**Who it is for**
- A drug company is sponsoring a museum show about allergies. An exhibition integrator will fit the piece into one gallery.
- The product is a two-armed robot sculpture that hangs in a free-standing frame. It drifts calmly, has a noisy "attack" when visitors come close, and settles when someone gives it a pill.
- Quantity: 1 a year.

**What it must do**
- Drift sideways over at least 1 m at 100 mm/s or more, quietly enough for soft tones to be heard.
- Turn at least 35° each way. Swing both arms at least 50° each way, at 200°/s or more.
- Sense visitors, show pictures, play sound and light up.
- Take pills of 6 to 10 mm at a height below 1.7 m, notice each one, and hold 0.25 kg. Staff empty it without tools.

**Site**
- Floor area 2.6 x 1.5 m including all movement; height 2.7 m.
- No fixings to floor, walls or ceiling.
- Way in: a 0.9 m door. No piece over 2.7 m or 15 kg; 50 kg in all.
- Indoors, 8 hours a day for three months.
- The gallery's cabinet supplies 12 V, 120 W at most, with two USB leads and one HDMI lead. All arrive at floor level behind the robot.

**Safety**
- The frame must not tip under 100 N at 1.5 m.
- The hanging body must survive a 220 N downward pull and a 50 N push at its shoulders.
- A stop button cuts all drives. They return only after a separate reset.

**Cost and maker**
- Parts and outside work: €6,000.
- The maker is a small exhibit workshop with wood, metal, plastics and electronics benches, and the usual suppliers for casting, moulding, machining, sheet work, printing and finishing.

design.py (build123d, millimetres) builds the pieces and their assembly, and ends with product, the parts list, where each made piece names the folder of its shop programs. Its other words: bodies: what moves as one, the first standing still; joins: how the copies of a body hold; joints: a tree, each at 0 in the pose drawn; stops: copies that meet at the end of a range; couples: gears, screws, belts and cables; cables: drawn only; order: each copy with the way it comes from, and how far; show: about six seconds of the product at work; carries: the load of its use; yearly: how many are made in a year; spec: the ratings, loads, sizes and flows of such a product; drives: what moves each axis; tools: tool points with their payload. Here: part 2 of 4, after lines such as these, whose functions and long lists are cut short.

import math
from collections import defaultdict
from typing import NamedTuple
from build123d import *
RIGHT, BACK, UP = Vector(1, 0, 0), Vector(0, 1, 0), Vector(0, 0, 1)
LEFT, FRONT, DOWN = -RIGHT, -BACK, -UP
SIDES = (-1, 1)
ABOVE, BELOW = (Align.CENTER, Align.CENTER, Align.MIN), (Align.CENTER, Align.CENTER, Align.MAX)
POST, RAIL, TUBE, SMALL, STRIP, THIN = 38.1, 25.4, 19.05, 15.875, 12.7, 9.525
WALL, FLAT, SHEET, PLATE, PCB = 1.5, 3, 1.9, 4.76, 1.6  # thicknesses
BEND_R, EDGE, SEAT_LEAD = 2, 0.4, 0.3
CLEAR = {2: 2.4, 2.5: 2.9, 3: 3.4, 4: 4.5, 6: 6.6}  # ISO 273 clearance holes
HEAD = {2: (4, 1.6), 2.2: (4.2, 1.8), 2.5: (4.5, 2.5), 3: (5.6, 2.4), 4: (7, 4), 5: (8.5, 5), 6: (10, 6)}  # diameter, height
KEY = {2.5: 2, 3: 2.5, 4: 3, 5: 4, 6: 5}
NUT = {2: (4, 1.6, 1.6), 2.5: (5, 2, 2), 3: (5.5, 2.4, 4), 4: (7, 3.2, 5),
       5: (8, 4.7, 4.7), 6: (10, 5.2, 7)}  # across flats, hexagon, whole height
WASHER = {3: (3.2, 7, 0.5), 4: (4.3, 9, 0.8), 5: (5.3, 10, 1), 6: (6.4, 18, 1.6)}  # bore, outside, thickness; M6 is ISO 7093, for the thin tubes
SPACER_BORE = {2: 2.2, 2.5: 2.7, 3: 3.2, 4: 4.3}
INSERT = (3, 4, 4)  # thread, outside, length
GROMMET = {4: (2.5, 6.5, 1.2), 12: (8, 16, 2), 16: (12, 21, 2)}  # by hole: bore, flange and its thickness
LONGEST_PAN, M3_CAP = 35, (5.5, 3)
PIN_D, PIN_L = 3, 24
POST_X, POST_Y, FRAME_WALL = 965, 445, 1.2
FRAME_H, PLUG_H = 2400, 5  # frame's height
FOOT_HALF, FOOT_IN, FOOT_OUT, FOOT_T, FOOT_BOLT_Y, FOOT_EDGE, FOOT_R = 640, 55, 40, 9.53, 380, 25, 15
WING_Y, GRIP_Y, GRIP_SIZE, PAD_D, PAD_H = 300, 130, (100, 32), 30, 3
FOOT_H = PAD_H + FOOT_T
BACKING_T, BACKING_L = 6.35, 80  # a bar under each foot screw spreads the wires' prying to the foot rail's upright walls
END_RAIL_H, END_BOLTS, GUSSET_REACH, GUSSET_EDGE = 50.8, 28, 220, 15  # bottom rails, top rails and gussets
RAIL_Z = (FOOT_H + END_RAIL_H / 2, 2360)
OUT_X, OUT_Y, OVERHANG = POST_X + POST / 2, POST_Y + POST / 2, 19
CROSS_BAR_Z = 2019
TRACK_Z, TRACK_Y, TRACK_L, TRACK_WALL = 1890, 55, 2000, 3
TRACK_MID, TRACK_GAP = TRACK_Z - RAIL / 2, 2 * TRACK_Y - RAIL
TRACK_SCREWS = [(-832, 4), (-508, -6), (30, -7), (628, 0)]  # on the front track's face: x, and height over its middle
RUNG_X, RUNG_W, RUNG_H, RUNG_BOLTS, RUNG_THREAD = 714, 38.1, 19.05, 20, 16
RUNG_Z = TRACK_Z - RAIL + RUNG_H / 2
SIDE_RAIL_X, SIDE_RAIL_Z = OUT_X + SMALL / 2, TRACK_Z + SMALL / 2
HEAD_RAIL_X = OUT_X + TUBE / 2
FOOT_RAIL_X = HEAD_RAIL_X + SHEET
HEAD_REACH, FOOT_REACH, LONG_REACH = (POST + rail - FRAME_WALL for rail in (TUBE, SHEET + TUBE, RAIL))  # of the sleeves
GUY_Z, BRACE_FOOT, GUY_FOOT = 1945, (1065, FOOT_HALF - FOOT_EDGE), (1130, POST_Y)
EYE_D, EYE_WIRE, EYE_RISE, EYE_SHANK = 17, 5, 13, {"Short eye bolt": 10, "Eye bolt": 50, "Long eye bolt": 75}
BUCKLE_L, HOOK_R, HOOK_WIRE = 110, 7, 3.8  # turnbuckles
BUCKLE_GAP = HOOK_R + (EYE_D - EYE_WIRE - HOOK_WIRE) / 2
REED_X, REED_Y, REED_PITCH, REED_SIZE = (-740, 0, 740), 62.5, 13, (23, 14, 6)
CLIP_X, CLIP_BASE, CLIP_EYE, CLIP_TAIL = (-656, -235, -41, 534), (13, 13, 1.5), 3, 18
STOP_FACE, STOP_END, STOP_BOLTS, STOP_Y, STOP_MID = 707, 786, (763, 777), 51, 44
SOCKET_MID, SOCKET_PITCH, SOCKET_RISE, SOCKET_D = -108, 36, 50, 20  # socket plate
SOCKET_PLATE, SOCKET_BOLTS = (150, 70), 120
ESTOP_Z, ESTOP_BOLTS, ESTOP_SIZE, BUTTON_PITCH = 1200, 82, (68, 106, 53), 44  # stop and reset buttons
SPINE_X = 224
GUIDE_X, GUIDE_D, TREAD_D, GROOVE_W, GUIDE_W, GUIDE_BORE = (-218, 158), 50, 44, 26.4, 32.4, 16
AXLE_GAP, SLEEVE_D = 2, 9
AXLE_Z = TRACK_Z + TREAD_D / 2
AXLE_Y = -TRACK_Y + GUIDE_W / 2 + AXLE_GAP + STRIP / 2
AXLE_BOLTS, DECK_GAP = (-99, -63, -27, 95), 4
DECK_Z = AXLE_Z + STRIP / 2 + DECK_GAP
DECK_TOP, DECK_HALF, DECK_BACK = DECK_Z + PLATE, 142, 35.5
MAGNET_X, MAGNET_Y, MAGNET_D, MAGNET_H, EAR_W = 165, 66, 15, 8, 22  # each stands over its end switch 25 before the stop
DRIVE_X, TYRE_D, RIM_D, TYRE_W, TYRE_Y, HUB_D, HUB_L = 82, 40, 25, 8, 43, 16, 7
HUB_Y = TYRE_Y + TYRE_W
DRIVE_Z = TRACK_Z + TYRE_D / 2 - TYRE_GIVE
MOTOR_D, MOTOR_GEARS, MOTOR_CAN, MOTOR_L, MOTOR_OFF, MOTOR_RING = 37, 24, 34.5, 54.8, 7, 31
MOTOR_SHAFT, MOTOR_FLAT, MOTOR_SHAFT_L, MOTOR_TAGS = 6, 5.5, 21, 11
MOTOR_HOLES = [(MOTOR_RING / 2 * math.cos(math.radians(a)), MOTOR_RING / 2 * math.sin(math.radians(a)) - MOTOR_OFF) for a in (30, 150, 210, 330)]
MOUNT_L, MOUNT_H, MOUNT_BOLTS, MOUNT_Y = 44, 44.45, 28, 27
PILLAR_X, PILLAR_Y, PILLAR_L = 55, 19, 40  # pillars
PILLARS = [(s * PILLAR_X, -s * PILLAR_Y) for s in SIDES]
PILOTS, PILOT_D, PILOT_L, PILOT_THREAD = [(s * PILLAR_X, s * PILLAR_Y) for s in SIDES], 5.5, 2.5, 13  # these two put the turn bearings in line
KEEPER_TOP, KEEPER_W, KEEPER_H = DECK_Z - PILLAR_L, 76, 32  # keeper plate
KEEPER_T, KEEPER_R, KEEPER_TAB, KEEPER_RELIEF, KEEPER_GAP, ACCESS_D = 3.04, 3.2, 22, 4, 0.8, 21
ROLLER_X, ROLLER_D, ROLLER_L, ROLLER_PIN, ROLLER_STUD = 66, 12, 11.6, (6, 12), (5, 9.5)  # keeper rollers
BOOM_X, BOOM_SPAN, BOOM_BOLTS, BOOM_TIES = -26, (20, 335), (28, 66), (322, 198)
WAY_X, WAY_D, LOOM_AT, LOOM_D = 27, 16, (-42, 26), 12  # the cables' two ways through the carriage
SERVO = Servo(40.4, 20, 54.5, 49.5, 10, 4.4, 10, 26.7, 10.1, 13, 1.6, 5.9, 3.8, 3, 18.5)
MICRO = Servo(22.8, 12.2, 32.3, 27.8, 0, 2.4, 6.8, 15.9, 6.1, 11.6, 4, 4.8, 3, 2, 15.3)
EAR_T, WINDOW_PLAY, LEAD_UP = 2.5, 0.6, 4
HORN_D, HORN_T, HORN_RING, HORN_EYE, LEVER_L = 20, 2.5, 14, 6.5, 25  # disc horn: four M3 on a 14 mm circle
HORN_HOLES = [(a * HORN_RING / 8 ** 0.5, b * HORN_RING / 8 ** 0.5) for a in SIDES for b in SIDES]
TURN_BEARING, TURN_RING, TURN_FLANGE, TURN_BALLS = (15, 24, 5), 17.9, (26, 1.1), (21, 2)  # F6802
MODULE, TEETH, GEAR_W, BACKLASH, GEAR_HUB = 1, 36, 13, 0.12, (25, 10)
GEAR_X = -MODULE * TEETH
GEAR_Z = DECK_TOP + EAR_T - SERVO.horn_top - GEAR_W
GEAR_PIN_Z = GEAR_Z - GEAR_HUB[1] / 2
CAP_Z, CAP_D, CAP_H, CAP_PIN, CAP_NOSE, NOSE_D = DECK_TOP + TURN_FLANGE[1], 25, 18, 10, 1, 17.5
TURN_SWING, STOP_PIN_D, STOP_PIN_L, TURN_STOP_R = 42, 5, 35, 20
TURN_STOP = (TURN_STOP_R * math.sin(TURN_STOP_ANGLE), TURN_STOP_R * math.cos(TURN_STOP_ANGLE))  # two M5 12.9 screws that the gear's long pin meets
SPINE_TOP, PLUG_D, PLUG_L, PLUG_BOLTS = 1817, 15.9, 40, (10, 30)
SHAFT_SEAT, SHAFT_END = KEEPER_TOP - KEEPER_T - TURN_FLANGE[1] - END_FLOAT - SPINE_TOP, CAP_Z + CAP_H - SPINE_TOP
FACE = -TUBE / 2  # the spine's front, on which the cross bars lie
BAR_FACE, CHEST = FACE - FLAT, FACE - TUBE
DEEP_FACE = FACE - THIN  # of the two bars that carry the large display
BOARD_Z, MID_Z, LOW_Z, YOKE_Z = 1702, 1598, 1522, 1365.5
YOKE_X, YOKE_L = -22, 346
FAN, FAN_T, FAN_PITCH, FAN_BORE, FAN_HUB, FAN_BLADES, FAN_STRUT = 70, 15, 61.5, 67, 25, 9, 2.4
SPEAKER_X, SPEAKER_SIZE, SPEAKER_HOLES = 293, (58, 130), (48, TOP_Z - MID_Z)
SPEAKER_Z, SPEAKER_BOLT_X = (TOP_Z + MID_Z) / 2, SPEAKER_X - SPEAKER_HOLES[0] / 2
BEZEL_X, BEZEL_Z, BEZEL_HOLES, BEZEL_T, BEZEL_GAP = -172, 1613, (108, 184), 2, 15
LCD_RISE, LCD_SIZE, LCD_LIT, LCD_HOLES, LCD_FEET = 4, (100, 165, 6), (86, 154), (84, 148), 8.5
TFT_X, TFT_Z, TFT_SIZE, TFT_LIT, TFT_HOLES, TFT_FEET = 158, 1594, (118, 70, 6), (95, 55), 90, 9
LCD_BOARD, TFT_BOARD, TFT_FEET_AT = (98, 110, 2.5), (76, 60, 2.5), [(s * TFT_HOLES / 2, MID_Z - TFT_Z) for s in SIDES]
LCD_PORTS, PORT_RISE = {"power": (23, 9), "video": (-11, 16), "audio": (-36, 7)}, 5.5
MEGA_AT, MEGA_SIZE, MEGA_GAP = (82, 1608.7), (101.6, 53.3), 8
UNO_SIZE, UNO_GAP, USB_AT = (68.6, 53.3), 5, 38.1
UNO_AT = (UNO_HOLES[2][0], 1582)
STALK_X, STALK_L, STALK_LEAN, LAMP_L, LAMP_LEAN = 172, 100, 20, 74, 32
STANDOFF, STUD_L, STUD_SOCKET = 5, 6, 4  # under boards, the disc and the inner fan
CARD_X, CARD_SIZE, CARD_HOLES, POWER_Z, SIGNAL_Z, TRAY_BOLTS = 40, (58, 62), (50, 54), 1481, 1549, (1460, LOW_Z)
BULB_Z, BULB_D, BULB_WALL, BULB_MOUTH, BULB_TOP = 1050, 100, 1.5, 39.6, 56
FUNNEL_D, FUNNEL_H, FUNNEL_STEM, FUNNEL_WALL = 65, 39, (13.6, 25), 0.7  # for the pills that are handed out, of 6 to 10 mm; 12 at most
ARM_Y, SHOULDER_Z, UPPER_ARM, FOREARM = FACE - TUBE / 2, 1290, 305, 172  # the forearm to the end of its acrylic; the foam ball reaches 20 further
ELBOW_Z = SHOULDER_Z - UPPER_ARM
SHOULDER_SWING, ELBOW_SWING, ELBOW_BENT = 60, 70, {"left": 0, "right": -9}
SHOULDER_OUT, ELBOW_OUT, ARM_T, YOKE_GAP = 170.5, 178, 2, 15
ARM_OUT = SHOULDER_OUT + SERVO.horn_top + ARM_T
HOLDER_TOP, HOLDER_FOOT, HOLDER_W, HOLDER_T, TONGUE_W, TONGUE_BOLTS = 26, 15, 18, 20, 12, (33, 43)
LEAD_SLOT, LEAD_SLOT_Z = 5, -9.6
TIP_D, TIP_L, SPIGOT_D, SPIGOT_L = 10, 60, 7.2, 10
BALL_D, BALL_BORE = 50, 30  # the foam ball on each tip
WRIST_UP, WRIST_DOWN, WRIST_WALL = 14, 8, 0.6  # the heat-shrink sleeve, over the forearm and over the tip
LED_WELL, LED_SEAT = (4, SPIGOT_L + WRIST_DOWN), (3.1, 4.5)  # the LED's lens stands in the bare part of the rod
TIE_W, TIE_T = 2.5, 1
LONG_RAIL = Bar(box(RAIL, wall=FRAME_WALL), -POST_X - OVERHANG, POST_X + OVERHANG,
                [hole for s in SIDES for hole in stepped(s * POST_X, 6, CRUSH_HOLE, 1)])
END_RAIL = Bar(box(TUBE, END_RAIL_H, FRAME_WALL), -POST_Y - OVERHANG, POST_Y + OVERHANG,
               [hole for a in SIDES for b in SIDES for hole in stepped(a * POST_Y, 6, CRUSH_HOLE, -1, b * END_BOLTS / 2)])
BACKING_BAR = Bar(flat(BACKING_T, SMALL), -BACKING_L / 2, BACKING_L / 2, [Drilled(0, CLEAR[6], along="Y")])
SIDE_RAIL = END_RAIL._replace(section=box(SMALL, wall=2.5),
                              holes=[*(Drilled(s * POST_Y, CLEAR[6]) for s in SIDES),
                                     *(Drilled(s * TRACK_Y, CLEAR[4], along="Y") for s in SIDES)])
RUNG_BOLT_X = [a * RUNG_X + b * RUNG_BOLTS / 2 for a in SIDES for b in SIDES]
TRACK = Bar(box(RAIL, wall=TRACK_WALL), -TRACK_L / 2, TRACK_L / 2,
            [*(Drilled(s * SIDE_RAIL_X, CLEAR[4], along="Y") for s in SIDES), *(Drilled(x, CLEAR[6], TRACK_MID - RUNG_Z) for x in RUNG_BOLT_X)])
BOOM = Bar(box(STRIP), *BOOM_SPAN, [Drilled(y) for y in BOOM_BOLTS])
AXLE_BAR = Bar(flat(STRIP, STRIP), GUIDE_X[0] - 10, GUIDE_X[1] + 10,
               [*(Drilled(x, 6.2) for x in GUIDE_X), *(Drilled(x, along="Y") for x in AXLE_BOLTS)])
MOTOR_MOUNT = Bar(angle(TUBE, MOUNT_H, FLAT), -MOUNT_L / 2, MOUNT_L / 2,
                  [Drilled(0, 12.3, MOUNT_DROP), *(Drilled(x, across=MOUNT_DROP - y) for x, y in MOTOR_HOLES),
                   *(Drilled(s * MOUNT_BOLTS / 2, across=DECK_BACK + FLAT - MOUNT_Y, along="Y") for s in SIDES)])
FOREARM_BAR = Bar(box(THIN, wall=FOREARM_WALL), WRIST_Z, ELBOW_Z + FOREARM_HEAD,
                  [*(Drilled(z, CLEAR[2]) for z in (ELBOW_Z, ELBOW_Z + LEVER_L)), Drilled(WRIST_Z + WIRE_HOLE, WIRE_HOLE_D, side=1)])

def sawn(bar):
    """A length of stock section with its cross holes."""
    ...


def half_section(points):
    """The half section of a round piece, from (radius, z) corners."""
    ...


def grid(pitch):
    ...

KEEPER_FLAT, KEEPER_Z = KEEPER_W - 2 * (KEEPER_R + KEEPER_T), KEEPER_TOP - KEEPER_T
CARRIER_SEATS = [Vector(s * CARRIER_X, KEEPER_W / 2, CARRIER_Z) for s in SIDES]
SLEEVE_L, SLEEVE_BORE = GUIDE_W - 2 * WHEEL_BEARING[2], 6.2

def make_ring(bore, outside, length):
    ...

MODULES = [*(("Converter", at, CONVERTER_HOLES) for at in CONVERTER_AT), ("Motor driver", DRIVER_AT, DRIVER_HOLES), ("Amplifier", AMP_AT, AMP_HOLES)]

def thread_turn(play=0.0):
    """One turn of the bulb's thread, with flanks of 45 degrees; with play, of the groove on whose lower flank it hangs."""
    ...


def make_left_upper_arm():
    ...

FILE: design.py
def make_right_upper_arm():
    with BuildPart() as arm:
        add(make_left_upper_arm())
        mirror(about=Plane((0, 0, 0), z_dir=(1, -1, 0)), mode=Mode.REPLACE)
    return arm.part


def make_elbow_block():
    """In the coordinates of the micro servo that it holds; open on +y, where the servo slides in with its lead."""
    with BuildPart() as block:
        with BuildSketch(), Locations((-HOLDER_TOP, 0)):
            RectangleRounded(HOLDER_TOP + HOLDER_FOOT, HOLDER_W, 1.5, align=(Align.MIN, Align.CENTER))
        extrude(amount=-HOLDER_T)
        with BuildSketch():
            RectangleRounded(TONGUE_BOLTS[1] + 6, TONGUE_W, 1.5, align=(Align.MAX, Align.CENTER))
        extrude(amount=ELBOW_OUT + ARM_T - ARM_OUT)
        with Locations((MICRO.mid, -(MICRO.width + WINDOW_PLAY) / 2)):
            Box(MICRO.length + WINDOW_PLAY, HOLDER_W, 3 * HOLDER_T, align=(Align.CENTER, Align.MIN, Align.CENTER), mode=Mode.SUBTRACT)
        with Locations((0, -LEAD_SLOT / 2, LEAD_SLOT_Z)):
            Box(2 * HOLDER_FOOT, HOLDER_W, HOLDER_T, align=(Align.MIN, Align.MIN, Align.MAX), mode=Mode.SUBTRACT)  # the lead's way
        with Locations(*MICRO.holes):
            Hole(1.9 / 2, 8)
        with Locations(*[(-x, 0) for x in TONGUE_BOLTS]):
            Hole(CLEAR[3] / 2)
    return block.part


def make_forearm():
    return sawn(FOREARM_BAR)


def make_light_tip():
    with BuildPart() as tip:
        Cylinder(TIP_D / 2, TIP_L, align=BELOW)
        Cylinder(SPIGOT_D / 2, SPIGOT_L, align=ABOVE)
        rims = tip.edges().filter_by(GeomType.CIRCLE).group_by(Axis.Z)
        chamfer(rims[0] + rims[-1], EDGE)
        with Locations((0, 0, SPIGOT_L)):
            CounterBoreHole(LED_SEAT[0] / 2, LED_WELL[0] / 2, LED_WELL[1], LED_WELL[1] + LED_SEAT[1])
        with Locations((0, 0, -WRIST_DOWN - LED_SEAT[1])):
            Cone(0, LED_SEAT[0] / 2, 0.3 * LED_SEAT[0], align=BELOW, mode=Mode.SUBTRACT)
    return tip.part


# ---- Bought: fasteners and bearings
def has_socket(d, length):
    return d > 3 or d == 2.5 or length > LONGEST_PAN


def make_screw(d, length, socket=False):
    """Socket cap, or pan head with a cross recess."""
    cap = socket or has_socket(d, length)
    across, high = M3_CAP if cap and d == 3 else HEAD[d]
    with BuildPart() as screw:
        Cylinder(d / 2, length, align=BELOW)
        chamfer(screw.edges().group_by(Axis.Z)[0], 0.12 * d)
        Cylinder(across / 2, high, align=ABOVE)
        chamfer(screw.edges().group_by(Axis.Z)[-1], 0.1 * d if cap else 0.4 * high)
        with BuildSketch(Plane.XY.offset(high)):
            if cap:
                RegularPolygon(KEY[d] / 2, 6, major_radius=False)
            else:
                Rectangle(0.9 * d, 0.2 * d)
                Rectangle(0.2 * d, 0.9 * d)
        extrude(amount=-0.55 * high, mode=Mode.SUBTRACT)
    return screw.part


def make_nut(d):
    flats, hexagon, whole = NUT[d]
    with BuildPart() as nut:
        with BuildSketch():
            RegularPolygon(flats / 2, 6, major_radius=False)
        extrude(amount=hexagon)
        Cylinder(0.45 * flats, whole, align=ABOVE)
        Hole(d / 2)
    return nut.part


def make_spacer(d, length):
    return make_ring(SPACER_BORE[d], 2 * d, length)


def make_standoff(d, length, depth):
    with BuildPart() as standoff:
        with BuildSketch():
            RegularPolygon(NUT[d][0] / 2, 6, major_radius=False, rotation=30)
        extrude(amount=length)
        with Locations((0, 0, 0), (0, 0, length)):
            Hole(d / 2, depth)
    return standoff.part


def make_board_post():
    with BuildPart() as post:
        with BuildSketch():
            RegularPolygon(NUT[3][0] / 2, 6, major_radius=False, rotation=30)
        extrude(amount=STANDOFF)
        with Locations((0, 0, STANDOFF)):
            Hole(3 / 2, STUD_SOCKET)
        Cylinder(3 / 2, STUD_L, align=BELOW)
    return post.part


def make_plain_nut():
    with BuildPart() as nut:
        with BuildSketch():
            RegularPolygon(NUT[3][0] / 2, 6, major_radius=False)
        extrude(amount=NUT[3][1])
        Hole(3 / 2)
    return nut.part


def make_insert():
    with BuildPart() as insert:
        Cylinder(INSERT[1] / 2, INSERT[2], align=BELOW)
        Hole(INSERT[0] / 2)
    return insert.part


def make_set_screw():
    with BuildPart() as screw:
        Cylinder(3 / 2, 5, align=BELOW)
        chamfer(screw.edges().group_by(Axis.Z)[0], 0.35)
        with BuildSketch():
            RegularPolygon(0.75, 6, major_radius=False)
        extrude(amount=-2, mode=Mode.SUBTRACT)
    return screw.part


def make_shoulder_screw():
    with BuildPart() as screw:
        Cylinder(ROLLER_STUD[0] / 2, ROLLER_STUD[1], align=BELOW)
        Cylinder(ROLLER_PIN[0] / 2, ROLLER_PIN[1], align=ABOVE)
        with Locations((0, 0, ROLLER_PIN[1])):
            Cylinder(10 / 2, 4.5, align=ABOVE)
        with BuildSketch(Plane.XY.offset(ROLLER_PIN[1] + 4.5)):
            RegularPolygon(3 / 2, 6, major_radius=False)
        extrude(amount=-2.5, mode=Mode.SUBTRACT)
    return screw.part


def make_spring_pin(d=PIN_D, length=PIN_L):
    with BuildPart() as pin:
        Cylinder(d / 2, length, align=BELOW)
        chamfer(pin.edges().filter_by(GeomType.CIRCLE), 0.3)
        Hole(0.3 * d)
        with Locations((0, -d / 2)):
            Box(0.12 * d, d, length, align=BELOW, mode=Mode.SUBTRACT)
    return pin.part


def make_flanged_ring():
    with BuildPart() as ring:
        Cylinder(TURN_FLANGE[0] / 2, TURN_FLANGE[1], align=ABOVE)
        Cylinder(TURN_BEARING[1] / 2, TURN_BEARING[2], align=ABOVE)
        chamfer(ring.edges().group_by(Axis.Z)[-1], 0.3)
        Hole(TURN_RING / 2 + 0.05)
        with Locations((0, 0, TURN_BEARING[2] / 2)):
            Cylinder(TURN_BALLS[0] / 2 + 0.05, TURN_BALLS[1] + 0.05, mode=Mode.SUBTRACT)
    return ring.part


def make_inner_ring():
    with BuildPart() as ring:
        Cylinder(TURN_RING / 2, TURN_BEARING[2], align=ABOVE)
        with Locations((0, 0, TURN_BEARING[2] / 2)):
            Cylinder(TURN_BALLS[0] / 2, TURN_BALLS[1])
        Hole(TURN_BEARING[0] / 2)
    return ring.part


# ---- Bought: on the frame
def make_post_plug():
    with BuildPart() as plug:
        Box(POST, POST, PLUG_H, align=ABOVE)
        chamfer(plug.edges().group_by(Axis.Z)[-1], 1.5)
        with BuildSketch():
            RectangleRounded(POST - 2 * FRAME_WALL, POST - 2 * FRAME_WALL, 3)
            RectangleRounded(POST - 4 * WALL, POST - 4 * WALL, 1.5, mode=Mode.SUBTRACT)
        extrude(amount=-13)
    return plug.part


def make_eye_bolt(shank):
    with BuildPart() as bolt:
        Cylinder(6 / 2, shank, align=BELOW)
        Cylinder(13 / 2, 4, align=ABOVE)
        with Locations(Location((0, 0, EYE_RISE), (90, 0, 0))):
            Torus(EYE_D / 2, EYE_WIRE / 2)
    return bolt.part


def make_turnbuckle():
    """The middle of its hook is at z = 0, that of its eye at BUCKLE_L."""
    with BuildPart() as buckle:
        with Locations(*[Location((0, 0, z), (90, 0, 0)) for z in (0, BUCKLE_L)]):
            Torus(HOOK_R, HOOK_WIRE / 2)
        with Locations((HOOK_WIRE - 1, 0, -1)):
            Box(2 * HOOK_R, 2 * HOOK_R, 2 * HOOK_R, align=(Align.MIN, Align.CENTER, Align.MIN), mode=Mode.SUBTRACT)  # the hook's mouth
        with Locations((0, 0, BUCKLE_L / 2)):
            Box(14, 8, 62)
            Box(8, 8, 48, mode=Mode.SUBTRACT)
            Cylinder(1.7, BUCKLE_L - 2 * HOOK_R)
            Box(8, 8, 16, mode=Mode.SUBTRACT)
    return buckle.part


def make_reed_switch():
    with BuildPart() as switch:
        with Locations((0, -3.5)):
            Box(*REED_SIZE, align=(Align.CENTER, Align.MIN, Align.MIN))
        with GridLocations(REED_PITCH, 0, 2, 1):
            Hole(3.3 / 2)
    return switch.part


def make_magnet():
    with BuildPart() as magnet:
        Cylinder(MAGNET_D / 2, MAGNET_H, align=ABOVE)
    return magnet.part


def make_rubber_foot(d, height):
    with BuildPart() as foot:
        Cone(0.42 * d, d / 2, height, align=BELOW)
    return foot.part


CLIP_RISE = CLIP_BASE[2] + CLIP_EYE / 2 + TIE_T / 2


def make_lead_clip():
    """An adhesive base with its tie, whose tail points to -x."""
    with BuildPart() as clip:
        Box(*CLIP_BASE, align=ABOVE)
        with BuildSketch(Plane.XZ), Locations((0, CLIP_RISE)):
            Circle(CLIP_EYE / 2 + TIE_T)
            Rectangle(CLIP_TAIL, TIE_T, align=(Align.MAX, Align.CENTER))
            Circle(CLIP_EYE / 2, mode=Mode.SUBTRACT)
        extrude(amount=TIE_W / 2, both=True)
    return clip.part


SOCKET_BACK = 13.5


def make_socket():
    with BuildPart() as socket:
        Cylinder(SOCKET_D / 2, 13, align=ABOVE)
        Cylinder(SOCKET_D / 2 + 2, 2.5, align=BELOW)
        Cylinder(SOCKET_D / 2, 8.5, align=BELOW)
        Cylinder(7, SOCKET_BACK, align=BELOW)  # sleeved terminals
        with Locations((0, 0, 13)):
            Hole(17 / 2, 12)
    return socket.part


def make_socket_nut():
    with BuildPart() as nut:
        with BuildSketch():
            RegularPolygon(23 / 2, 6, major_radius=False)
        extrude(amount=2)
        Hole(SOCKET_D / 2)
    return nut.part


def make_stop_box():
    with BuildPart() as case:
        with BuildSketch():
            RectangleRounded(*ESTOP_SIZE[:2], 5)
        extrude(amount=ESTOP_SIZE[2])
        fillet(case.edges().group_by(Axis.Z)[-1], 2)
        with Locations(Location((0, -ESTOP_SIZE[1] / 2, 14), (90, 0, 0))):
            Cylinder(9, 16, align=ABOVE)  # cable gland
        with GridLocations(0, ESTOP_BOLTS, 1, 2):
            Hole(4 / 2, 9)
    return case.part


def make_stop_button():
    with BuildPart() as button:
        with Locations((0, BUTTON_PITCH / 2, ESTOP_SIZE[2])):
            Cylinder(29.5 / 2, 11, align=ABOVE)
            Cylinder(9, 20, align=ABOVE)
            with Locations((0, 0, 20)):
                Cylinder(20, 19, align=ABOVE)
        fillet(button.edges().group_by(Axis.Z)[-1], 9)
    return button.part


def make_reset_button():
    with BuildPart() as button:
        with Locations((0, -BUTTON_PITCH / 2, ESTOP_SIZE[2])):
            Cylinder(29.5 / 2, 11, align=ABOVE)
            Cylinder(23 / 2, 12, align=ABOVE)
    return button.part


# ---- Bought: drives
def make_gear_motor():
    with BuildPart() as motor:
        with Locations((0, -MOTOR_OFF)):
            Cylinder(MOTOR_D / 2, MOTOR_GEARS, align=BELOW)
            Cylinder(MOTOR_CAN / 2, MOTOR_L, align=BELOW)
            fillet(motor.edges().group_by(Axis.Z)[0], 2)
            Cylinder(5, MOTOR_L + 2.5, align=BELOW)  # rear bearing
            with PolarLocations(MOTOR_RING / 2, 6, 30):
                Hole(3 / 2, 3)
            with Locations((-MOTOR_TAGS, 0, -MOTOR_L), (MOTOR_TAGS, 0, -MOTOR_L)):
                Box(0.5, 3, 6, align=BELOW)  # terminals
        Cylinder(12 / 2, 6, align=ABOVE)
        Hole(MOTOR_SHAFT / 2 + 0.03, 6)
    return motor.part


def make_motor_shaft():
    with BuildPart() as shaft:
        with Locations((0, 0, MOTOR_SHAFT_L)):
            Cylinder(MOTOR_SHAFT / 2, MOTOR_SHAFT_L + 5.9, align=BELOW)
            chamfer(shaft.edges().group_by(Axis.Z)[-1], 0.5)
            with Locations((0, MOTOR_FLAT)):
                Box(MOTOR_SHAFT, MOTOR_SHAFT, 12, align=BELOW, mode=Mode.SUBTRACT)
    return shaft.part


def make_servo_case(servo):
    with BuildPart() as case:
        with BuildSketch(Plane.XY.offset(-servo.down)), Locations((servo.mid, 0)):
            RectangleRounded(servo.length, servo.width, 1)
        extrude(amount=servo.down + servo.up)
        with BuildSketch(Plane.XY.offset(servo.up / 2), Plane.XY.offset(-0.65 * servo.down)), Locations((servo.mid, 0)):  # seams of lid and floor
            Rectangle(servo.length + 1, servo.width + 1)
            RectangleRounded(servo.length - 0.5, servo.width - 0.5, 1, mode=Mode.SUBTRACT)
        extrude(amount=0.25, mode=Mode.SUBTRACT)
        with BuildSketch(), Locations((servo.mid, 0)):
            RectangleRounded(servo.ears, servo.width, 1.5)
        extrude(amount=EAR_T)
        with Locations(*servo.holes):
            Hole(servo.hole / 2)
        with BuildSketch(Plane.XY.offset(servo.up)):
            Circle(servo.boss / 2)
            with Locations((-0.6 * servo.boss, 0)):
                Circle(servo.width / 4)
        extrude(amount=servo.boss_h)
        with Locations((0, 0, servo.up + servo.boss_h)):
            Hole(servo.spline / 2 + 0.05, 2)
    return case.part


def make_servo_output(servo):
    with BuildPart() as output:
        with Locations((0, 0, servo.spline_top)):
            Cylinder(servo.spline / 2, servo.spline_h + 2, align=BELOW)
            with PolarLocations(servo.spline / 2, servo.teeth):
                Box(0.5, 0.3, servo.spline_h - 0.4, align=BELOW, mode=Mode.SUBTRACT)  # 25 or 21 teeth
            Hole(servo.screw / 2, servo.spline_h + 1)
    return output.part


def spline_socket(servo):
    with BuildSketch(Plane.XY.offset(servo.spline_top)) as socket:
        Circle(servo.spline / 2 + 0.03)
        with PolarLocations(servo.spline / 2, servo.teeth):
            Rectangle(0.44, 0.26, mode=Mode.SUBTRACT)
    return socket.sketch


def make_disc_horn():
    with BuildPart() as horn:
        with Locations((0, 0, SERVO.horn_top)):
            Cylinder(HORN_D / 2, HORN_T, align=BELOW)
            Cylinder(9 / 2, 6.4, align=BELOW)
        extrude(spline_socket(SERVO), amount=SERVO.spline_h, dir=DOWN, mode=Mode.SUBTRACT)
        Hole(CLEAR[3] / 2)
        with Locations(*HORN_HOLES):
            Hole(3 / 2)
    return horn.part


def make_lever_horn():
    with BuildPart() as horn:
        with BuildSketch(Plane.XY.offset(MICRO.horn_top)), Locations((-LEVER_L / 2, 0)):
            SlotCenterToCenter(LEVER_L, 6)
        extrude(amount=-HORN_T)
        with Locations((0, 0, MICRO.horn_top)):
            Cylinder(7.2 / 2, 4, align=BELOW)
        extrude(spline_socket(MICRO), amount=MICRO.spline_h, dir=DOWN, mode=Mode.SUBTRACT)
        Hole(CLEAR[2] / 2)
        with Locations((-LEVER_L, 0)):
            Hole(2 / 2)
    return horn.part


def make_fan_frame():
    with BuildPart() as frame:
        with BuildSketch():
            RectangleRounded(FAN, FAN, 3.5)
            Circle(FAN_BORE / 2, mode=Mode.SUBTRACT)
        extrude(amount=FAN_T)
        with BuildSketch():
            Circle(FAN_HUB / 2)
            Rectangle(FAN - 1, 3)
            Rectangle(3, FAN - 1)
        extrude(amount=FAN_STRUT)
        Cylinder(4, FAN_T - 4, align=ABOVE)  # bearing tube and stator
        with Locations(*grid((FAN_PITCH, FAN_PITCH))):
            Hole(3.5 / 2)
    return frame.part


def make_fan_rotor():
    low, high = FAN_STRUT + 0.6, FAN_T - 0.5
    with BuildPart() as blade:
        for z, turn in ((low + 0.5, 0), (high - 1.5, 20)):
            with BuildSketch(Plane.XY.offset(z).rotated((0, 0, turn))):
                with BuildLine():
                    ThreePointArc((11, 0), (22, 2), (30.5, 10))
                    Line((30.5, 10), (30.1, 11.4))
                    ThreePointArc((30.1, 11.4), (21.6, 3.4), (11, 1.4))
                    Line((11, 1.4), (11, 0))
                make_face()
        loft()
    with BuildPart() as rotor:
        with Locations((0, 0, low)):
            Cylinder(FAN_HUB / 2, high - low, align=ABOVE)
        fillet(rotor.edges().group_by(Axis.Z)[-1], 1)
        with PolarLocations(0, FAN_BLADES):
            add(blade.part)
        Cylinder(4.05, FAN_T - 3.9, align=ABOVE, mode=Mode.SUBTRACT)
    return rotor.part


# ---- Bought: electronics. Parts on a module are blocks (x, y, length, width, height) and cans (x, y, diameter, height)
HIGH_PINS, LOW_PINS, POWER_PINS = (30.2, 50.8, 25.4, 2.5, 8.5), (54.6, 50.8, 20.3, 2.5, 8.5), (36.8, 2.5, 20.3, 2.5, 8.5)  # the Arduino headers
UNO_ANALOGUE, MEGA_ANALOGUE = (57.15, 2.5, 15.2, 2.5, 8.5), (59.7, 2.5, 20.3, 2.5, 8.5)
SERIAL_PINS, END_PINS = (77.5, 50.8, 20.3, 2.5, 8.5), (95.25, 29.2, 5.1, 45.7, 8.5)
ARDUINO_BLOCKS = [(1.8, USB_AT, 16, 12, 11), (5, 7.6, 13.5, 9, 11), HIGH_PINS, LOW_PINS, POWER_PINS,
                  (6, 49.5, 6, 6, 3.5), (19, 26, 11, 4.5, 3.5), (20, 35, 5, 5, 1), (7.5, 18, 6.5, 6, 2)]
ARDUINO_CANS = [(18, 9, 6.3, 6), (25, 9, 6.3, 6)]
UNO_BLOCKS = [*ARDUINO_BLOCKS, UNO_ANALOGUE, (45, 16.5, 35, 10, 7), (65, 27.5, 5, 7.6, 8.5)]
MEGA_BLOCKS = [*ARDUINO_BLOCKS, (52, 28, 14, 14, 1.2), MEGA_ANALOGUE, SERIAL_PINS, END_PINS, (82.55, 2.5, 20.3, 2.5, 8.5),
               (65, 27.5, 5, 7.6, 8.5), (76, 28, 6, 6, 3.5)]
CONVERTER_BLOCKS = [(-6, -24, 10, 8, 10), (6, 24, 10, 8, 10), (-20, 4, 10, 30, 22), (20, -4, 10, 30, 22)]
CONVERTER_CANS = [(0, 0, 22, 13), (8, -18, 10, 16), (-8, 18, 10, 16)]
DRIVER_BLOCKS = [(0, -17, 15, 8, 10), (-17.5, -3, 8, 10, 10), (17.5, -3, 8, 10, 10), (15, -17, 10, 5, 10), (0, 13, 23, 16, 24)]
DRIVER_CANS = [(-6, -5, 8, 10), (6, -5, 8, 10)]
AMP_BLOCKS = [(4, -18, 10, 8, 10), (-4, 18, 10, 8, 10), (14, 0, 6, 8, 10), (0, 0, 6, 11, 1.2)]
AMP_CANS = [(-11, -6, 8, 10), (-11, 6, 8, 10)]
SONAR_BLOCKS, SONAR_CANS = [(0, 6.5, 10, 4, 3.5), (0, -8, 10, 4, 3)], [(-13, 0, 16, 12), (13, 0, 16, 12)]
USB_MOUTH, USB_RISE, PLUG_BODY, VIDEO_BODY = -6.2, PCB + 5.5, 26, 18


def make_fittings(blocks, cans):
    with BuildPart() as fittings:
        for x, y, length, width, height in blocks:
            with Locations((x, y, PCB)):
                Box(length, width, height, align=ABOVE)
        for x, y, d, height in cans:
            with Locations((x, y, PCB)):
                Cylinder(d / 2, height, align=ABOVE)
    return fittings.part


def make_arduino_fittings(blocks):
    with BuildPart() as fittings:
        add(make_fittings(blocks, ARDUINO_CANS))
        with Locations((USB_MOUTH, USB_AT, USB_RISE)):
            Box(18, 7.96, 7.26, mode=Mode.SUBTRACT)  # USB type B socket, sprung onto the plug
    return fittings.part


def make_usb_plug():
    with BuildPart() as plug:
        with BuildSketch():
            RectangleRounded(10.5, 12, 3)
        extrude(amount=PLUG_BODY - 8)
        Cone(5, 3, PLUG_BODY, align=ABOVE)
        Box(7.3, 8, 8.5, align=BELOW)  # USB type B
    return plug.part


def make_display(size, lit, feet, holes, board):
    """A panel in its steel rim, with its driver board and tapped feet behind; the feet stand on z = 0."""
    with BuildPart() as display:
        with Locations((0, 0, feet)):
            Box(*size, align=ABOVE)
            Box(*board, align=BELOW)
        with Locations((0, 0, feet + size[2])):
            Box(*lit, 2, mode=Mode.SUBTRACT)
        with Locations(*holes):
            Cylinder(3, feet, align=ABOVE)
            Hole(3 / 2, 7)
    return display.part


def make_large_display():
    with BuildPart() as display:
        add(make_display(LCD_SIZE, LCD_LIT, LCD_FEET, grid(LCD_HOLES), LCD_BOARD))
        for y, width in LCD_PORTS.values():
            with Locations((-LCD_SIZE[0] / 2, y, PORT_RISE)):
                Box(11, width, 2 * (LCD_FEET - PORT_RISE), align=(Align.MIN, Align.CENTER, Align.CENTER))
        with Locations((-LCD_SIZE[0] / 2, LCD_PORTS["video"][0], PORT_RISE)):
            Box(18, 13.86, 4.41, mode=Mode.SUBTRACT)  # HDMI type A socket, sprung onto the plug
    return display.part


def make_video_plug():
    with BuildPart() as plug:
        with BuildSketch():
            RectangleRounded(19, 9, 3)
        extrude(amount=VIDEO_BODY - 6)
        Cone(4.4, 3.4, VIDEO_BODY, align=ABOVE)
        Box(13.9, 4.45, 8.5, align=BELOW)  # HDMI type A
    return plug.part


def make_screen(size, lit, feet):
    with BuildPart() as screen:
        with Locations((0, 0, feet + size[2] - 1)):
            Box(lit[0] - 0.1, lit[1] - 0.1, 0.8, align=ABOVE)
    return screen.part


BASKET, MAGNET_BACK, SPEAKER_TAGS = (118, 50), 34, (0, -26, -22)


def make_speaker_basket():
    with BuildPart() as basket:
        for z, inset in ((0, 0), (-18, 22)):
            with BuildSketch(Plane.XY.offset(z)):
                SlotOverall(BASKET[0] - 2 * inset, BASKET[1] - inset / 2, rotation=90)
        loft()
        with BuildSketch():
            RectangleRounded(*SPEAKER_SIZE, 6)
            SlotOverall(SPEAKER_SIZE[1] + 20, 15, rotation=90)
            with Locations(*grid(SPEAKER_HOLES), *[(0, s * (SPEAKER_SIZE[1] / 2 + 4)) for s in SIDES]):
                Circle(3.6 / 2, mode=Mode.SUBTRACT)
        extrude(amount=1)
        Cylinder(18, MAGNET_BACK, align=BELOW)
        with Locations(SPEAKER_TAGS):
            Box(16, 6, 5, align=ABOVE)  # terminal strip
        for z, inset in ((1, 1), (-14, 21)):
            with BuildSketch(Plane.XY.offset(z)):
                SlotOverall(BASKET[0] - 2 * inset, BASKET[1] - inset / 2 - 1, rotation=90)
        loft(mode=Mode.SUBTRACT)
    return basket.part


def make_speaker_cone():
    with BuildPart() as cone:
        with BuildSketch(Plane.XY.offset(1)):
            SlotOverall(BASKET[0] + 1, BASKET[1] + 1, rotation=90)
        extrude(amount=2.5)  # the surround
        fillet(cone.edges().group_by(Axis.Z)[-1], 2)
        for mode, top, floor in ((Mode.ADD, 1, -11), (Mode.SUBTRACT, 3.5, -10)):
            for z, length, width in ((top, 104, 38), (floor, 50, 20)):
                with BuildSketch(Plane.XY.offset(z)):
                    SlotOverall(length, width, rotation=90)
            loft(mode=mode)
        with Locations((0, 0, -10)):
            Sphere(9, arc_size1=0, align=ABOVE)  # dust cap
    return cone.part


LAMP_W, LAMP_T = 9, 6


def make_led_bar():
    with BuildPart() as bar:
        with BuildSketch(), Locations((-5, 0)):
            RectangleRounded(LAMP_L, LAMP_W, 1, align=(Align.MIN, Align.CENTER))
        extrude(amount=LAMP_T)
        with Locations((LAMP_L / 2, 0, LAMP_T)), GridLocations(7, 0, 8, 1):
            Box(5, 5, 1, mode=Mode.SUBTRACT)
        Hole(CLEAR[3] / 2)
    return bar.part


LED_LEGS = 4


def make_led():
    with BuildPart() as led:
        Cylinder(3 / 2, 5.2, align=ABOVE)
        fillet(led.edges().group_by(Axis.Z)[-1], 1.4)
        Cylinder(3.8 / 2, 1, align=ABOVE)
        with GridLocations(2.5, 0, 2, 1):
            Box(0.5, 0.5, LED_LEGS, align=BELOW)
    return led.part


# ---- Bought: funnel, bulb, grommets, foam balls and ties
def make_funnel():
    stem, mouth = FUNNEL_STEM[0] / 2, FUNNEL_D / 2
    with BuildPart() as funnel:
        revolve(half_section([(stem - FUNNEL_WALL, -FUNNEL_STEM[1]), (stem, -FUNNEL_STEM[1]), (stem, 0), (SMALL / 2, 0), (mouth + 0.4, FUNNEL_H - 1),
                              (mouth + 3, FUNNEL_H - 1),
                              (mouth + 3, FUNNEL_H), (mouth, FUNNEL_H), (stem - FUNNEL_WALL, 0)]), Axis.Z)
    return funnel.part


def make_flask_bulb():
    thread = thread_turn()
    with BuildPart() as bulb:
        Sphere(BULB_D / 2)
        Cylinder(BULB_MOUTH / 2, BULB_TOP, align=ABOVE)
        add(thread)
        Sphere(BULB_D / 2 - BULB_WALL, mode=Mode.SUBTRACT)
        Cylinder(BULB_MOUTH / 2 - BULB_WALL, BULB_TOP, align=ABOVE, mode=Mode.SUBTRACT)
    return bulb.part


def make_grommet(hole, panel):
    bore, flange, lip = GROMMET[hole]
    with BuildPart() as grommet:
        with Locations((0, 0, -lip), (0, 0, panel)):
            Cylinder(flange / 2, lip, align=ABOVE)
        Cylinder(hole / 2, panel, align=ABOVE)
        Hole(bore / 2)
        rims = grommet.edges().filter_by(GeomType.CIRCLE).group_by(Axis.Z)
        fillet(rims[0] + rims[-1], 0.6 * lip)
    return grommet.part


def make_wrist_sleeve():
    """As shrunk onto the square forearm and the round tip."""
    with BuildPart() as sleeve:
        with BuildSketch(Plane.XY.offset(-WRIST_WALL)):
            RectangleRounded(THIN + 2 * WRIST_WALL, THIN + 2 * WRIST_WALL, 1)
        extrude(amount=WRIST_UP + WRIST_WALL)
        Cylinder(TIP_D / 2 + WRIST_WALL, WRIST_DOWN, align=BELOW)
        Box(THIN + 0.04, THIN + 0.04, WRIST_UP, align=ABOVE, mode=Mode.SUBTRACT)
        Cylinder(TIP_D / 2 + 0.02, WRIST_DOWN, align=BELOW, mode=Mode.SUBTRACT)
    return sleeve.part


def make_foam_ball():
    """The floor of its bore, where the light tip ends, is at z = 0."""
    with BuildPart() as ball:
        with Locations((0, 0, BALL_BORE - BALL_D / 2)):
            Sphere(BALL_D / 2)
        Cylinder(TIP_D / 2 + 0.02, BALL_D, align=ABOVE, mode=Mode.SUBTRACT)
    return ball.part


def make_tie(corners):
    """A cable tie drawn tight round these corners, with its head at the last one."""
    with BuildPart() as tie:
        with BuildSketch():
            Polygon(*corners, align=None)
            offset(amount=TIE_T)
            with Locations(corners[-1]):
                Circle(3)
            Polygon(*corners, align=None, mode=Mode.SUBTRACT)
        extrude(amount=TIE_W / 2, both=True)
    return tie.part


def make_tube_tie(w, h):
    """Round a tube and one lead that lies on its +y face."""
    return make_tie([(w / 2, h / 2), (1.5, h / 2 + 4), (-1.5, h / 2 + 4), (-w / 2, h / 2), (-w / 2, -h / 2), (w / 2, -h / 2)])

ARM_TIE = [(0, 0), (TUBE, 0), (TUBE + 4.5, 0.5), (TUBE + 4.5, 8), (ARM_T, TUBE), (0, TUBE)]
BUNDLE_TIE = [(9 * math.cos(k * math.pi / 4), 9 * math.sin(k * math.pi / 4)) for k in range(-3, 5)]
BAR_TIE = [(-19.25, RAIL / 2), (-19.25, -RAIL / 2), (19.25, -RAIL / 2), (19.25, RAIL / 2), (16, 29), (-16, 29)]  # slantwise round the cross bar
UPRIGHT_TIE = [(-9, 21), (-RAIL / 2, FLAT), (-RAIL / 2, 0), (RAIL / 2, 0), (RAIL / 2, FLAT), (9, 21), (0, 23)]
BOOM_TIE = [(STRIP / 2, STRIP / 2), (-15, 9), (-22, 6), (-24, 0), (-22, -6), (-15, -9), (STRIP / 2, -STRIP / 2)]
SPINE_TIE = [(-9, 24), (-TUBE / 2, TUBE / 2), (-TUBE / 2, -TUBE / 2), (TUBE / 2, -TUBE / 2), (TUBE / 2, TUBE / 2), (9, 24)]
LEAD_TIE = [(-RAIL / 2, 0), (RAIL / 2 + 5, 0), (RAIL / 2 + 5, 8), (RAIL / 2, 8), (-RAIL / 2, FLAT)]
FOREARM_TIE = [(-THIN / 2, -THIN / 2), (THIN / 2, -THIN / 2), (THIN / 2 + 3, -1.5), (THIN / 2 + 3, 1.5), (THIN / 2, THIN / 2), (-THIN / 2, THIN / 2)]


# ---- Putting it together: each copy gets its place, its body and its step
# Nuts M3, M4 and M6 have nylon inserts; plain nuts and screws in tapped metal take threadlocker
# Bolts through tubes are tightened to 0.4 N m (M3), 1 N m (M4) and 4 N m (M6)
PLACES, BODIES, JOINS, STOP_SCREWS = defaultdict(list), defaultdict(list, frame=[]), [], []


def on(point, z_dir=UP, x_dir=None):
    """A place with its z along z_dir; its x points right, or up if z lies level."""
    return Location(Plane(Vector(point), x_dir or (RIGHT if abs(z_dir.Z) > 0.99 else UP), z_dir))


def across(bar, y, z, x=0):
    return on((x + bar.start, y, z), RIGHT, FRONT)


def upright(bar, x, y, z=0):
    return on((x, y, z + bar.start), UP, FRONT)


def arm_point(s, out, back, z):
    return Vector(YOKE_X + s * out, ARM_Y + back, z)


def posed(body):
    """A forearm is laid out hanging straight, and then turned about its elbow."""
    side, _, link = body.partition(" ")
    elbow = Vector(0, ARM_Y, ELBOW_Z)
    return Pos(elbow) * Rot(-ELBOW_BENT[side], 0, 0) * Pos(-elbow) if link == "forearm" else Pos()


class Bench:
    """Steps of assembly on one body; x counts from origin."""

    def __init__(self, name, body, origin=SPINE_X):
        self.name, self.body, self.origin, self.steps = name, body, Pos(origin, 0, 0), []

    def copy(self, piece, at, body=None):
        PLACES[piece].append(self.origin * posed(body or self.body) * at)
        name = f"{piece}-{len(PLACES[piece])}"
        BODIES[body or self.body].append(name)
        return name

    def step(self, names, way, travel):
        way = (Rot(*posed(self.body).orientation) * Pos(way)).position
        self.steps.append({"put": names, "from": list(way), "travel": travel} if self.steps else {"put": names})
        return names

    def put(self, piece, at, way=UP, travel=30, body=None):
        return self.step([self.copy(piece, at, body)], way, travel)[0]

    def several(self, piece, places, way, travel=15, body=None):
        return self.step([self.copy(piece, at, body) for at in places], way, travel)

    def unit(self, pieces, at, way=UP, travel=30):
        """The parts of one bought unit, as {piece: body}."""
        return self.step([self.copy(piece, at, body) for piece, body in pieces.items()], way, travel)

    def take(self, other, way, travel=60):
        self.steps.append({"group": other.name, "steps": other.steps})
        self.step(["@" + other.name], way, travel)

    def spacers(self, d, length, seats, way):
        self.several(f"Spacer M{d}x{length}", [on(p, way) for p in seats], way, 5)

    def posts(self, seats):
        """Posts that stay on their plate, so that a board comes off by its own screws."""
        self.several("Board post", [on(p, BACK) for p in seats], BACK, STUD_L + 1)
        self.several("Plain nut", [on(p + FRONT * SHEET, FRONT) for p in seats], FRONT, STUD_L)

    def sleeves(self, reach, mouths, way):
        self.several(f"Sleeve M6x{reach:.0f}", [on(Vector(p) - way * reach, way) for p in mouths], way, reach + 15)

    def frame_bolts(self, length, seats, way, grip, reach):
        """M6 bolts through a post, each with its sleeve, two washers and a lock nut."""
        self.sleeves(reach, seats, way)
        self.screws(6, length, seats, way, grip, "head nut")

    def screws(self, d, length, seats, way, grip=0, washers="", body=None):
        """Screws that come from way and bear on seats; with a grip, nuts that far behind. Washers go under "head", "nut" or both."""
        seats, thick = [Vector(p) for p in seats], WASHER[d][2] if washers else 0
        if "head" in washers:
            self.several(f"Washer M{d}", [on(p, way) for p in seats], way, 3, body)
        names = self.several(f"Screw M{d}x{length}", [on(p + way * thick * ("head" in washers), way) for p in seats], way, length + 1, body)
        if grip:
            self.nuts(d, [p - way * grip for p in seats], -way, length - grip + 1, "nut" in washers)
        return names

    def nuts(self, d, seats, way, travel, washer=False):
        if washer:
            self.several(f"Washer M{d}", [on(p, way) for p in seats], way, travel)
        self.several(f"Nut M{d}", [on(Vector(p) + way * (WASHER[d][2] if washer else 0), way) for p in seats], way, travel)

    def tie(self, piece, at, round_copy=None):
        name = self.copy(piece, at)
        self.steps.append({"put": [name], "in_place": "tied"})
        if round_copy:
            JOINS.append([name, round_copy, "tie"])


# Guy wires as (upper eye, lower eye): two cross behind the robot, one runs down each side
GUYS = [*((Vector(s * POST_X, OUT_Y + RAIL + EYE_RISE, RAIL_Z[1]), Vector(-s * BRACE_FOOT[0], BRACE_FOOT[1], FOOT_H + EYE_RISE)) for s in SIDES),
        *((Vector(s * POST_X, POST - OUT_Y + EYE_RISE, GUY_Z), Vector(s * GUY_FOOT[0], GUY_FOOT[1], FOOT_H + EYE_RISE)) for s in SIDES)]
SOCKETS = [Vector(SOCKET_MID + (k - 1.5) * SOCKET_PITCH, OUT_Y + RAIL, RAIL_Z[0] - RAIL / 2 + SOCKET_RISE) for k in range(4)]  # they face backward
STOP_BOX = on((-POST_X, -OUT_Y, ESTOP_Z), FRONT, RIGHT)


def build_frame_end(s, front):
    end, out = Bench(f"frame end {front}", "frame", 0), RIGHT * s
    foot = end.put("Foot plate", on((s * FOOT_RAIL_X, 0, PAD_H if s > 0 else FOOT_H), UP * s, out))
    for pad in end.several("Floor pad", [on((s * OUT_X, a * y, PAD_H)) for a in SIDES for y in (WING_Y, FOOT_HALF - FOOT_EDGE)], DOWN):
        JOINS.append([pad, foot, "glue"])
    end.put("Foot rail", on((s * FOOT_RAIL_X, s * END_RAIL.start, RAIL_Z[0]), BACK * s, out))
    for a in SIDES:
        floor = Vector(s * FOOT_RAIL_X, a * FOOT_BOLT_Y, FOOT_H + FRAME_WALL)
        end.put("Backing bar", on(floor + (0, BACKING_BAR.start, BACKING_T / 2), BACK, RIGHT), BACK * a, END_RAIL.end - FOOT_BOLT_Y + BACKING_L)
        end.put("Screw M6x16", on(floor + UP * BACKING_T), UP, END_RAIL_H + 10)
    for piece, a in zip((front, "Rear post"), SIDES):
        end.put("Gusset", on((s * (OUT_X + SHEET / 2) + a * SHEET / 2, a * POST_Y, RAIL_Z[0]), LEFT * a, FRONT * a), -out)
        post = end.put(piece, on((s * POST_X, a * POST_Y, FOOT_H)), -out)
        JOINS.append([end.put("Post plug", on((s * POST_X, a * POST_Y, FRAME_H - PLUG_H))), post, "press"])
    end.put("Head rail", on((s * HEAD_RAIL_X, s * END_RAIL.start, RAIL_Z[1]), BACK * s, out), out)
    inner, tips = s * (OUT_X - POST), [Vector(s * OUT_X, a * (POST_Y - GUSSET_REACH), RAIL_Z[0]) for a in SIDES]
    for z, reach, length in zip(RAIL_Z, (FOOT_REACH, HEAD_REACH), (75, 70)):
        end.frame_bolts(length, [(inner, a * POST_Y, z + b * END_BOLTS / 2) for a in SIDES for b in SIDES], -out, reach + FRAME_WALL, reach)
    end.frame_bolts(55, [(inner, a * POST_Y, RAIL_Z[0] + GUSSET_REACH) for a in SIDES], -out, POST + SHEET, POST)
    end.several("Screw M6x16", [on(p + out * (SHEET + FRAME_WALL), out) for p in tips], out, TUBE + 16)
    end.nuts(6, tips, -out, 14, True)
    end.put("Side rail", on((s * SIDE_RAIL_X, SIDE_RAIL.start, SIDE_RAIL_Z), BACK, RIGHT), out)
    end.frame_bolts(70, [(inner, a * POST_Y, SIDE_RAIL_Z) for a in SIDES], -out, POST + SMALL, POST)
    return end


def build_frame():
    frame = Bench("frame", "frame", 0)
    frame.take(build_frame_end(-1, "Button post"), LEFT)
    frame.put("Socket rail", across(LONG_RAIL, OUT_Y + RAIL / 2, RAIL_Z[0]), BACK)
    frame.take(build_frame_end(1, "Front post"), RIGHT)
    frame.several("Long rail", [across(LONG_RAIL, OUT_Y + RAIL / 2, z) for z in (CROSS_BAR_Z, RAIL_Z[1])], BACK)
    frame.frame_bolts(75, [(s * POST_X, OUT_Y - POST, z) for s in SIDES for z in (RAIL_Z[0], CROSS_BAR_Z)], FRONT, POST + RAIL, LONG_REACH)
    frame.several("Long eye bolt", [on(top + FRONT * EYE_RISE, BACK, Vector(top.X - low.X, 0, top.Z - low.Z)) for top, low in GUYS[:2]], BACK,
                  EYE_SHANK["Long eye bolt"] + 1)
    frame.sleeves(LONG_REACH, [(s * POST_X, OUT_Y - POST, RAIL_Z[1]) for s in SIDES], FRONT)
    frame.nuts(6, [(s * POST_X, OUT_Y - POST, RAIL_Z[1]) for s in SIDES], FRONT, 13, True)
    frame.several("Long rail", [on((LONG_RAIL.end, -OUT_Y - RAIL / 2, z), LEFT, BACK) for z in RAIL_Z], FRONT)
    frame.frame_bolts(75, [(s * POST_X, POST - OUT_Y, z) for s in SIDES for z in RAIL_Z], BACK, POST + RAIL, LONG_REACH)
    frame.several("Eye bolt", [on(top + FRONT * EYE_RISE, BACK) for top, low in GUYS[2:]], BACK, EYE_SHANK["Eye bolt"] + 1)
    frame.sleeves(POST, [(s * POST_X, -OUT_Y, GUY_Z) for s in SIDES], FRONT)
    frame.nuts(6, [(s * POST_X, -OUT_Y, GUY_Z) for s in SIDES], FRONT, 13, True)
    for top, low in GUYS:
        up = (top - low).normalized()
        side = up.cross(UP).normalized()
        eye = frame.put("Short eye bolt", on(low + DOWN * EYE_RISE, UP, UP.cross(side)))
        buckle = frame.copy("Turnbuckle", on(low + up * BUCKLE_GAP, up, -side))
        frame.steps.append({"put": [buckle], "path": [list(up * -4.8), list(side * 30)]})
        JOINS.append([buckle, eye, "linked"])

    frame.put("Socket plate", on((SOCKET_MID, OUT_Y + RAIL, RAIL_Z[0] - RAIL / 2), BACK, LEFT), BACK)
    bolts = [Vector(SOCKET_MID + s * SOCKET_BOLTS / 2, OUT_Y + RAIL, RAIL_Z[0]) for s in SIDES]
    frame.several("Screw M4x12", [on(p + FRONT * FRAME_WALL, FRONT) for p in bolts], FRONT, RAIL + 12)
    frame.nuts(4, [p + BACK * SHEET for p in bolts], BACK, 10, True)
    for piece, at in zip(("Power socket", "USB socket", "USB socket", "Video socket"), SOCKETS):
        frame.put(piece, on(at, BACK), FRONT)
    frame.several("Socket nut", [on(at + BACK * SHEET, BACK) for at in SOCKETS], BACK)
    frame.unit({"Stop box": None, "Stop button": None, "Reset button": None}, STOP_BOX, FRONT)
    frame.several("Screw M4x8", [on((-POST_X, FRAME_WALL - OUT_Y, ESTOP_Z + s * ESTOP_BOLTS / 2), BACK) for s in SIDES], BACK, POST + 8)

    bridge = Bench("bridge", "frame", 0)
    bridge.put("Front track", across(TRACK, -TRACK_Y, TRACK_MID))
    bridge.screws(3, 5, [(x, -TRACK_Y - RAIL / 2, TRACK_MID + z) for x, z in TRACK_SCREWS], FRONT)
    bridge.several("Bridge rung", [on((s * RUNG_X, -TRACK_GAP / 2, RUNG_Z), BACK, RIGHT) for s in SIDES], BACK)
    track = bridge.put("Rear track", across(TRACK, TRACK_Y, TRACK_MID), BACK)
    for s in SIDES:
        bridge.screws(6, 40, [(x, s * (TRACK_Y + RAIL / 2), RUNG_Z) for x in RUNG_BOLT_X], BACK * s, washers="head")
    frame.take(bridge, DOWN, 30)
    for a, length in zip(SIDES, (50, 60)):
        frame.screws(4, length, [(a * SIDE_RAIL_X, s * TRACK_Y, TRACK_Z + SMALL) for s in SIDES], UP, SMALL + RAIL, "head nut")
    frame.several("Reed switch", [on((x, REED_Y, TRACK_Z)) for x in REED_X], UP)
    frame.screws(3, 50, [(x + s * REED_PITCH / 2, REED_Y, TRACK_Z + REED_SIZE[2]) for x in REED_X for s in SIDES], UP, REED_SIZE[2] + RAIL)
    for clip in frame.several("Lead clip", [on((x, TRACK_Y + RAIL / 2, TRACK_MID), BACK) for x in CLIP_X], BACK):
        JOINS.append([clip, track, "glue"])
    for s in SIDES:
        block = frame.put("Stop block", on((s * STOP_FACE, STOP_MID, TRACK_Z + STRIP / 2), RIGHT * s, FRONT))
        frame.screws(4, 45, [(s * x, STOP_Y, TRACK_Z + STRIP) for x in STOP_BOLTS], UP, STRIP + RAIL, "nut")
        bumper = frame.put("Bumper", on((s * STOP_FACE, DECK_BACK + FLAT / 2, TRACK_Z + STRIP / 2), RIGHT * s), LEFT * s)
        JOINS.append([bumper, block, "glue"])
    return frame


def fit_horn(bench, servo, way, body):
    bench.put("Disc horn", servo, way, 6, body)
    bench.screws(3, 6, [(servo * Pos(0, 0, SERVO.horn_top)).position], way, body=body)


def fit_rollers(bench, seats, way, bodies=(None, None)):
    shoulders = [p + way * WASHER[5][2] for p in seats]
    bench.several("Washer M5", [on(p, way) for p in seats], way, 3)
    for p, body in zip(shoulders, bodies):
        bench.put("Keeper roller", on(p + way * (ROLLER_PIN[1] - ROLLER_L) / 2, way), way, 15, body)
    bench.several("Shoulder screw", [on(p, way) for p in shoulders], way, 25)
    bench.nuts(5, [p - way * KEEPER_T for p in seats], -way, 6)


TURN_SERVO = on((GEAR_X, 0, DECK_TOP + EAR_T), DOWN)


def build_carriage():
    carriage = Bench("carriage", "carriage")
    plate = carriage.put("Carriage plate", on((0, 0, DECK_Z)))
    for magnet in carriage.several("Magnet", [on((s * MAGNET_X, MAGNET_Y, DECK_Z), DOWN) for s in SIDES], DOWN):
        JOINS.append([magnet, plate, "glue"])
    for piece, at in (("Plate grommet", (WAY_X, 0)), ("Small plate grommet", LOOM_AT)):
        JOINS.append([carriage.put(piece, on((*at, DECK_Z))), plate, "snap"])
    rings = {"Turn bearing outer": None, "Turn bearing inner": "torso"}
    upper = carriage.unit(rings, on((0, 0, CAP_Z), DOWN))

    output = TURN_SERVO * Rot(0, 0, 180 / TEETH)
    carriage.step([carriage.copy("Servo case", TURN_SERVO), carriage.copy("Servo output", output, "turn gear")], UP, 30)
    carriage.screws(3, 8, [(GEAR_X + x, y, DECK_TOP + EAR_T) for x, y in SERVO.holes], UP, washers="head")
    fit_horn(carriage, output, DOWN, "turn gear")
    gear = output * Pos(0, 0, SERVO.horn_top)
    carriage.put("Servo gear", gear, DOWN, body="turn gear")
    carriage.screws(3, 16, [(gear * Pos(x, y, GEAR_W)).position for x, y in HORN_HOLES], DOWN, body="turn gear")

    carriage.spacers(3, DECK_GAP, [(x, AXLE_Y, DECK_Z) for x in AXLE_BOLTS], DOWN)
    carriage.put("Axle bar", across(AXLE_BAR, AXLE_Y, AXLE_Z), DOWN)
    carriage.screws(3, 30, [(x, AXLE_Y, AXLE_Z - STRIP / 2) for x in AXLE_BOLTS], DOWN, STRIP + DECK_GAP + PLATE)

    carriage.put("Cable boom", on((BOOM_X, BOOM.start, DECK_TOP + STRIP / 2), BACK))
    carriage.screws(3, 25, [(BOOM_X, y, DECK_TOP + STRIP) for y in BOOM_BOLTS], UP, STRIP + PLATE, "head")

    spindle = Bench("spindle", "carriage")
    shaft = spindle.put("Turn shaft", on((0, 0, SPINE_TOP)), body="torso")
    lower = spindle.unit(rings, on((0, 0, SPINE_TOP + SHAFT_SEAT)), UP, 75)
    hanger = Bench("turn shaft", "carriage")
    keeper = hanger.put("Keeper plate", on((0, 0, KEEPER_Z)))
    fit_rollers(hanger, CARRIER_SEATS, BACK)
    for piece, at in (("Keeper grommet", (WAY_X, 0)), ("Small keeper grommet", LOOM_AT)):
        JOINS.append([hanger.put(piece, on((*at, KEEPER_Z))), keeper, "snap"])
    STOP_SCREWS.extend(hanger.screws(5, 16, [(s * TURN_STOP[0], TURN_STOP[1], KEEPER_Z) for s in SIDES], DOWN, KEEPER_T))
    hanger.take(spindle, DOWN, 100)
    wheel = hanger.put("Shaft gear", on((0, 0, GEAR_Z)), UP, 60, "torso")
    pin = hanger.put("Stop pin", on((0, STOP_PIN_L - GEAR_HUB[0] / 2, GEAR_PIN_Z), BACK, RIGHT), FRONT, 40, "torso")
    hanger.several("Standoff M4x40", [on((x, y, KEEPER_TOP)) for x, y in PILLARS], UP)
    hanger.several("Pilot pillar", [on((x, y, KEEPER_TOP + PILLAR_L / 2)) for x, y in PILOTS], UP)
    for pillars, washers in ((PILOTS, "head"), (PILLARS, "")):
        hanger.screws(4, 12, [(x, y, KEEPER_Z) for x, y in pillars], DOWN, washers=washers)
    carriage.take(hanger, DOWN)
    for pillars, washers in ((PILOTS, "head"), (PILLARS, "")):
        carriage.screws(4, 12, [(x, y, DECK_TOP) for x, y in pillars], UP, washers=washers)
    collar = carriage.put("Shaft collar", on((0, 0, CAP_Z)), body="torso")
    top_pin = carriage.put("Spring pin", on((0, PIN_L / 2, CAP_Z + CAP_PIN), BACK), BACK, body="torso")
    JOINS.extend([a, b, "press"] for a, b in ((upper[0], plate), (lower[1], shaft), (pin, shaft), (pin, wheel), (top_pin, shaft), (top_pin, collar)))

    for s, side, guide_x in zip(SIDES, ("left", "right"), GUIDE_X):
        x, body = s * DRIVE_X, f"{side} drive wheel"
        drive = Bench(f"{side} drive", "carriage")
        drive.put("Motor mount", across(MOTOR_MOUNT, DECK_BACK + FLAT, DECK_TOP + FLAT, x))
        drive.unit({"Gear motor": None, "Motor shaft": body}, on((x, DECK_BACK, DRIVE_Z), BACK, LEFT), FRONT)
        drive.screws(3, 6, [(x + a, DECK_BACK + FLAT, DRIVE_Z + b) for a, b in MOTOR_HOLES], BACK, washers="head")
        hub = drive.put("Drive wheel", on((x, HUB_Y, DRIVE_Z), BACK), BACK, body=body)
        drive.put("Set screw", on((x, HUB_Y + HUB_L / 2, DRIVE_Z + MOTOR_FLAT - MOTOR_SHAFT / 2 + 5)), body=body)
        JOINS.append([drive.put("Tyre", on((x, TYRE_Y, DRIVE_Z), BACK), BACK, body=body), hub, "glue"])
        carriage.take(drive, BACK, 70)
        carriage.screws(3, 8, [(x + a * MOUNT_BOLTS / 2, MOUNT_Y, DECK_TOP + FLAT) for a in SIDES], UP)

        guide = Bench(f"{side} guide", f"{side} guide wheel")
        centre = Vector(guide_x, -TRACK_Y, AXLE_Z)
        wheel = guide.put("Guide wheel", on(centre, FRONT))
        for way in (BACK, FRONT):
            outer, _ = guide.unit({"Wheel bearing outer": None, "Wheel bearing inner": "carriage"}, on(centre + way * SLEEVE_L / 2, way), way)
            JOINS.append([outer, wheel, "press"])
            if way is BACK:
                guide.put("Axle sleeve", on(centre + BACK * SLEEVE_L / 2, FRONT), FRONT, body="carriage")
        carriage.put("Axle washer", on(centre + BACK * GUIDE_W / 2, BACK), FRONT)
        carriage.take(guide, FRONT)
        carriage.screws(6, 55, [centre + FRONT * GUIDE_W / 2], FRONT, GUIDE_W + AXLE_GAP + STRIP)
    return carriage


DISPLAY_PLATE = on((BEZEL_X, DEEP_FACE - SHEET, BEZEL_Z), BACK, LEFT)
MODULE_AT = [DISPLAY_PLATE * Pos(*at, SHEET + STANDOFF) for _, at, _ in MODULES]
POWER_CARD, SIGNAL_CARD = (on((CARD_X, -FACE + SHEET + STANDOFF, z), BACK, LEFT) for z in (POWER_Z, SIGNAL_Z))
MEGA = on((MEGA_AT[0], DEEP_FACE - MEGA_GAP, MEGA_AT[1]), FRONT, UP)
UNO = on((UNO_AT[0], FACE - UNO_GAP, UNO_AT[1]), FRONT, LEFT)
LCD = on((BEZEL_X, DEEP_FACE - SHEET, BEZEL_Z + LCD_RISE), FRONT, RIGHT)
TFT = on((TFT_X, BAR_FACE, TFT_Z), FRONT, RIGHT)
SPEAKER = on((SPEAKER_X, FACE + 1, SPEAKER_Z), FRONT, RIGHT)
STALK_WAY = Vector(math.sin(math.radians(STALK_LEAN)), 0, math.cos(math.radians(STALK_LEAN)))
LAMP_WAY = Vector(math.sin(math.radians(LAMP_LEAN)), 0, -math.cos(math.radians(LAMP_LEAN)))
STALK_TOP = Vector(STALK_X, FACE, BOARD_Z) + STALK_WAY * STALK_L
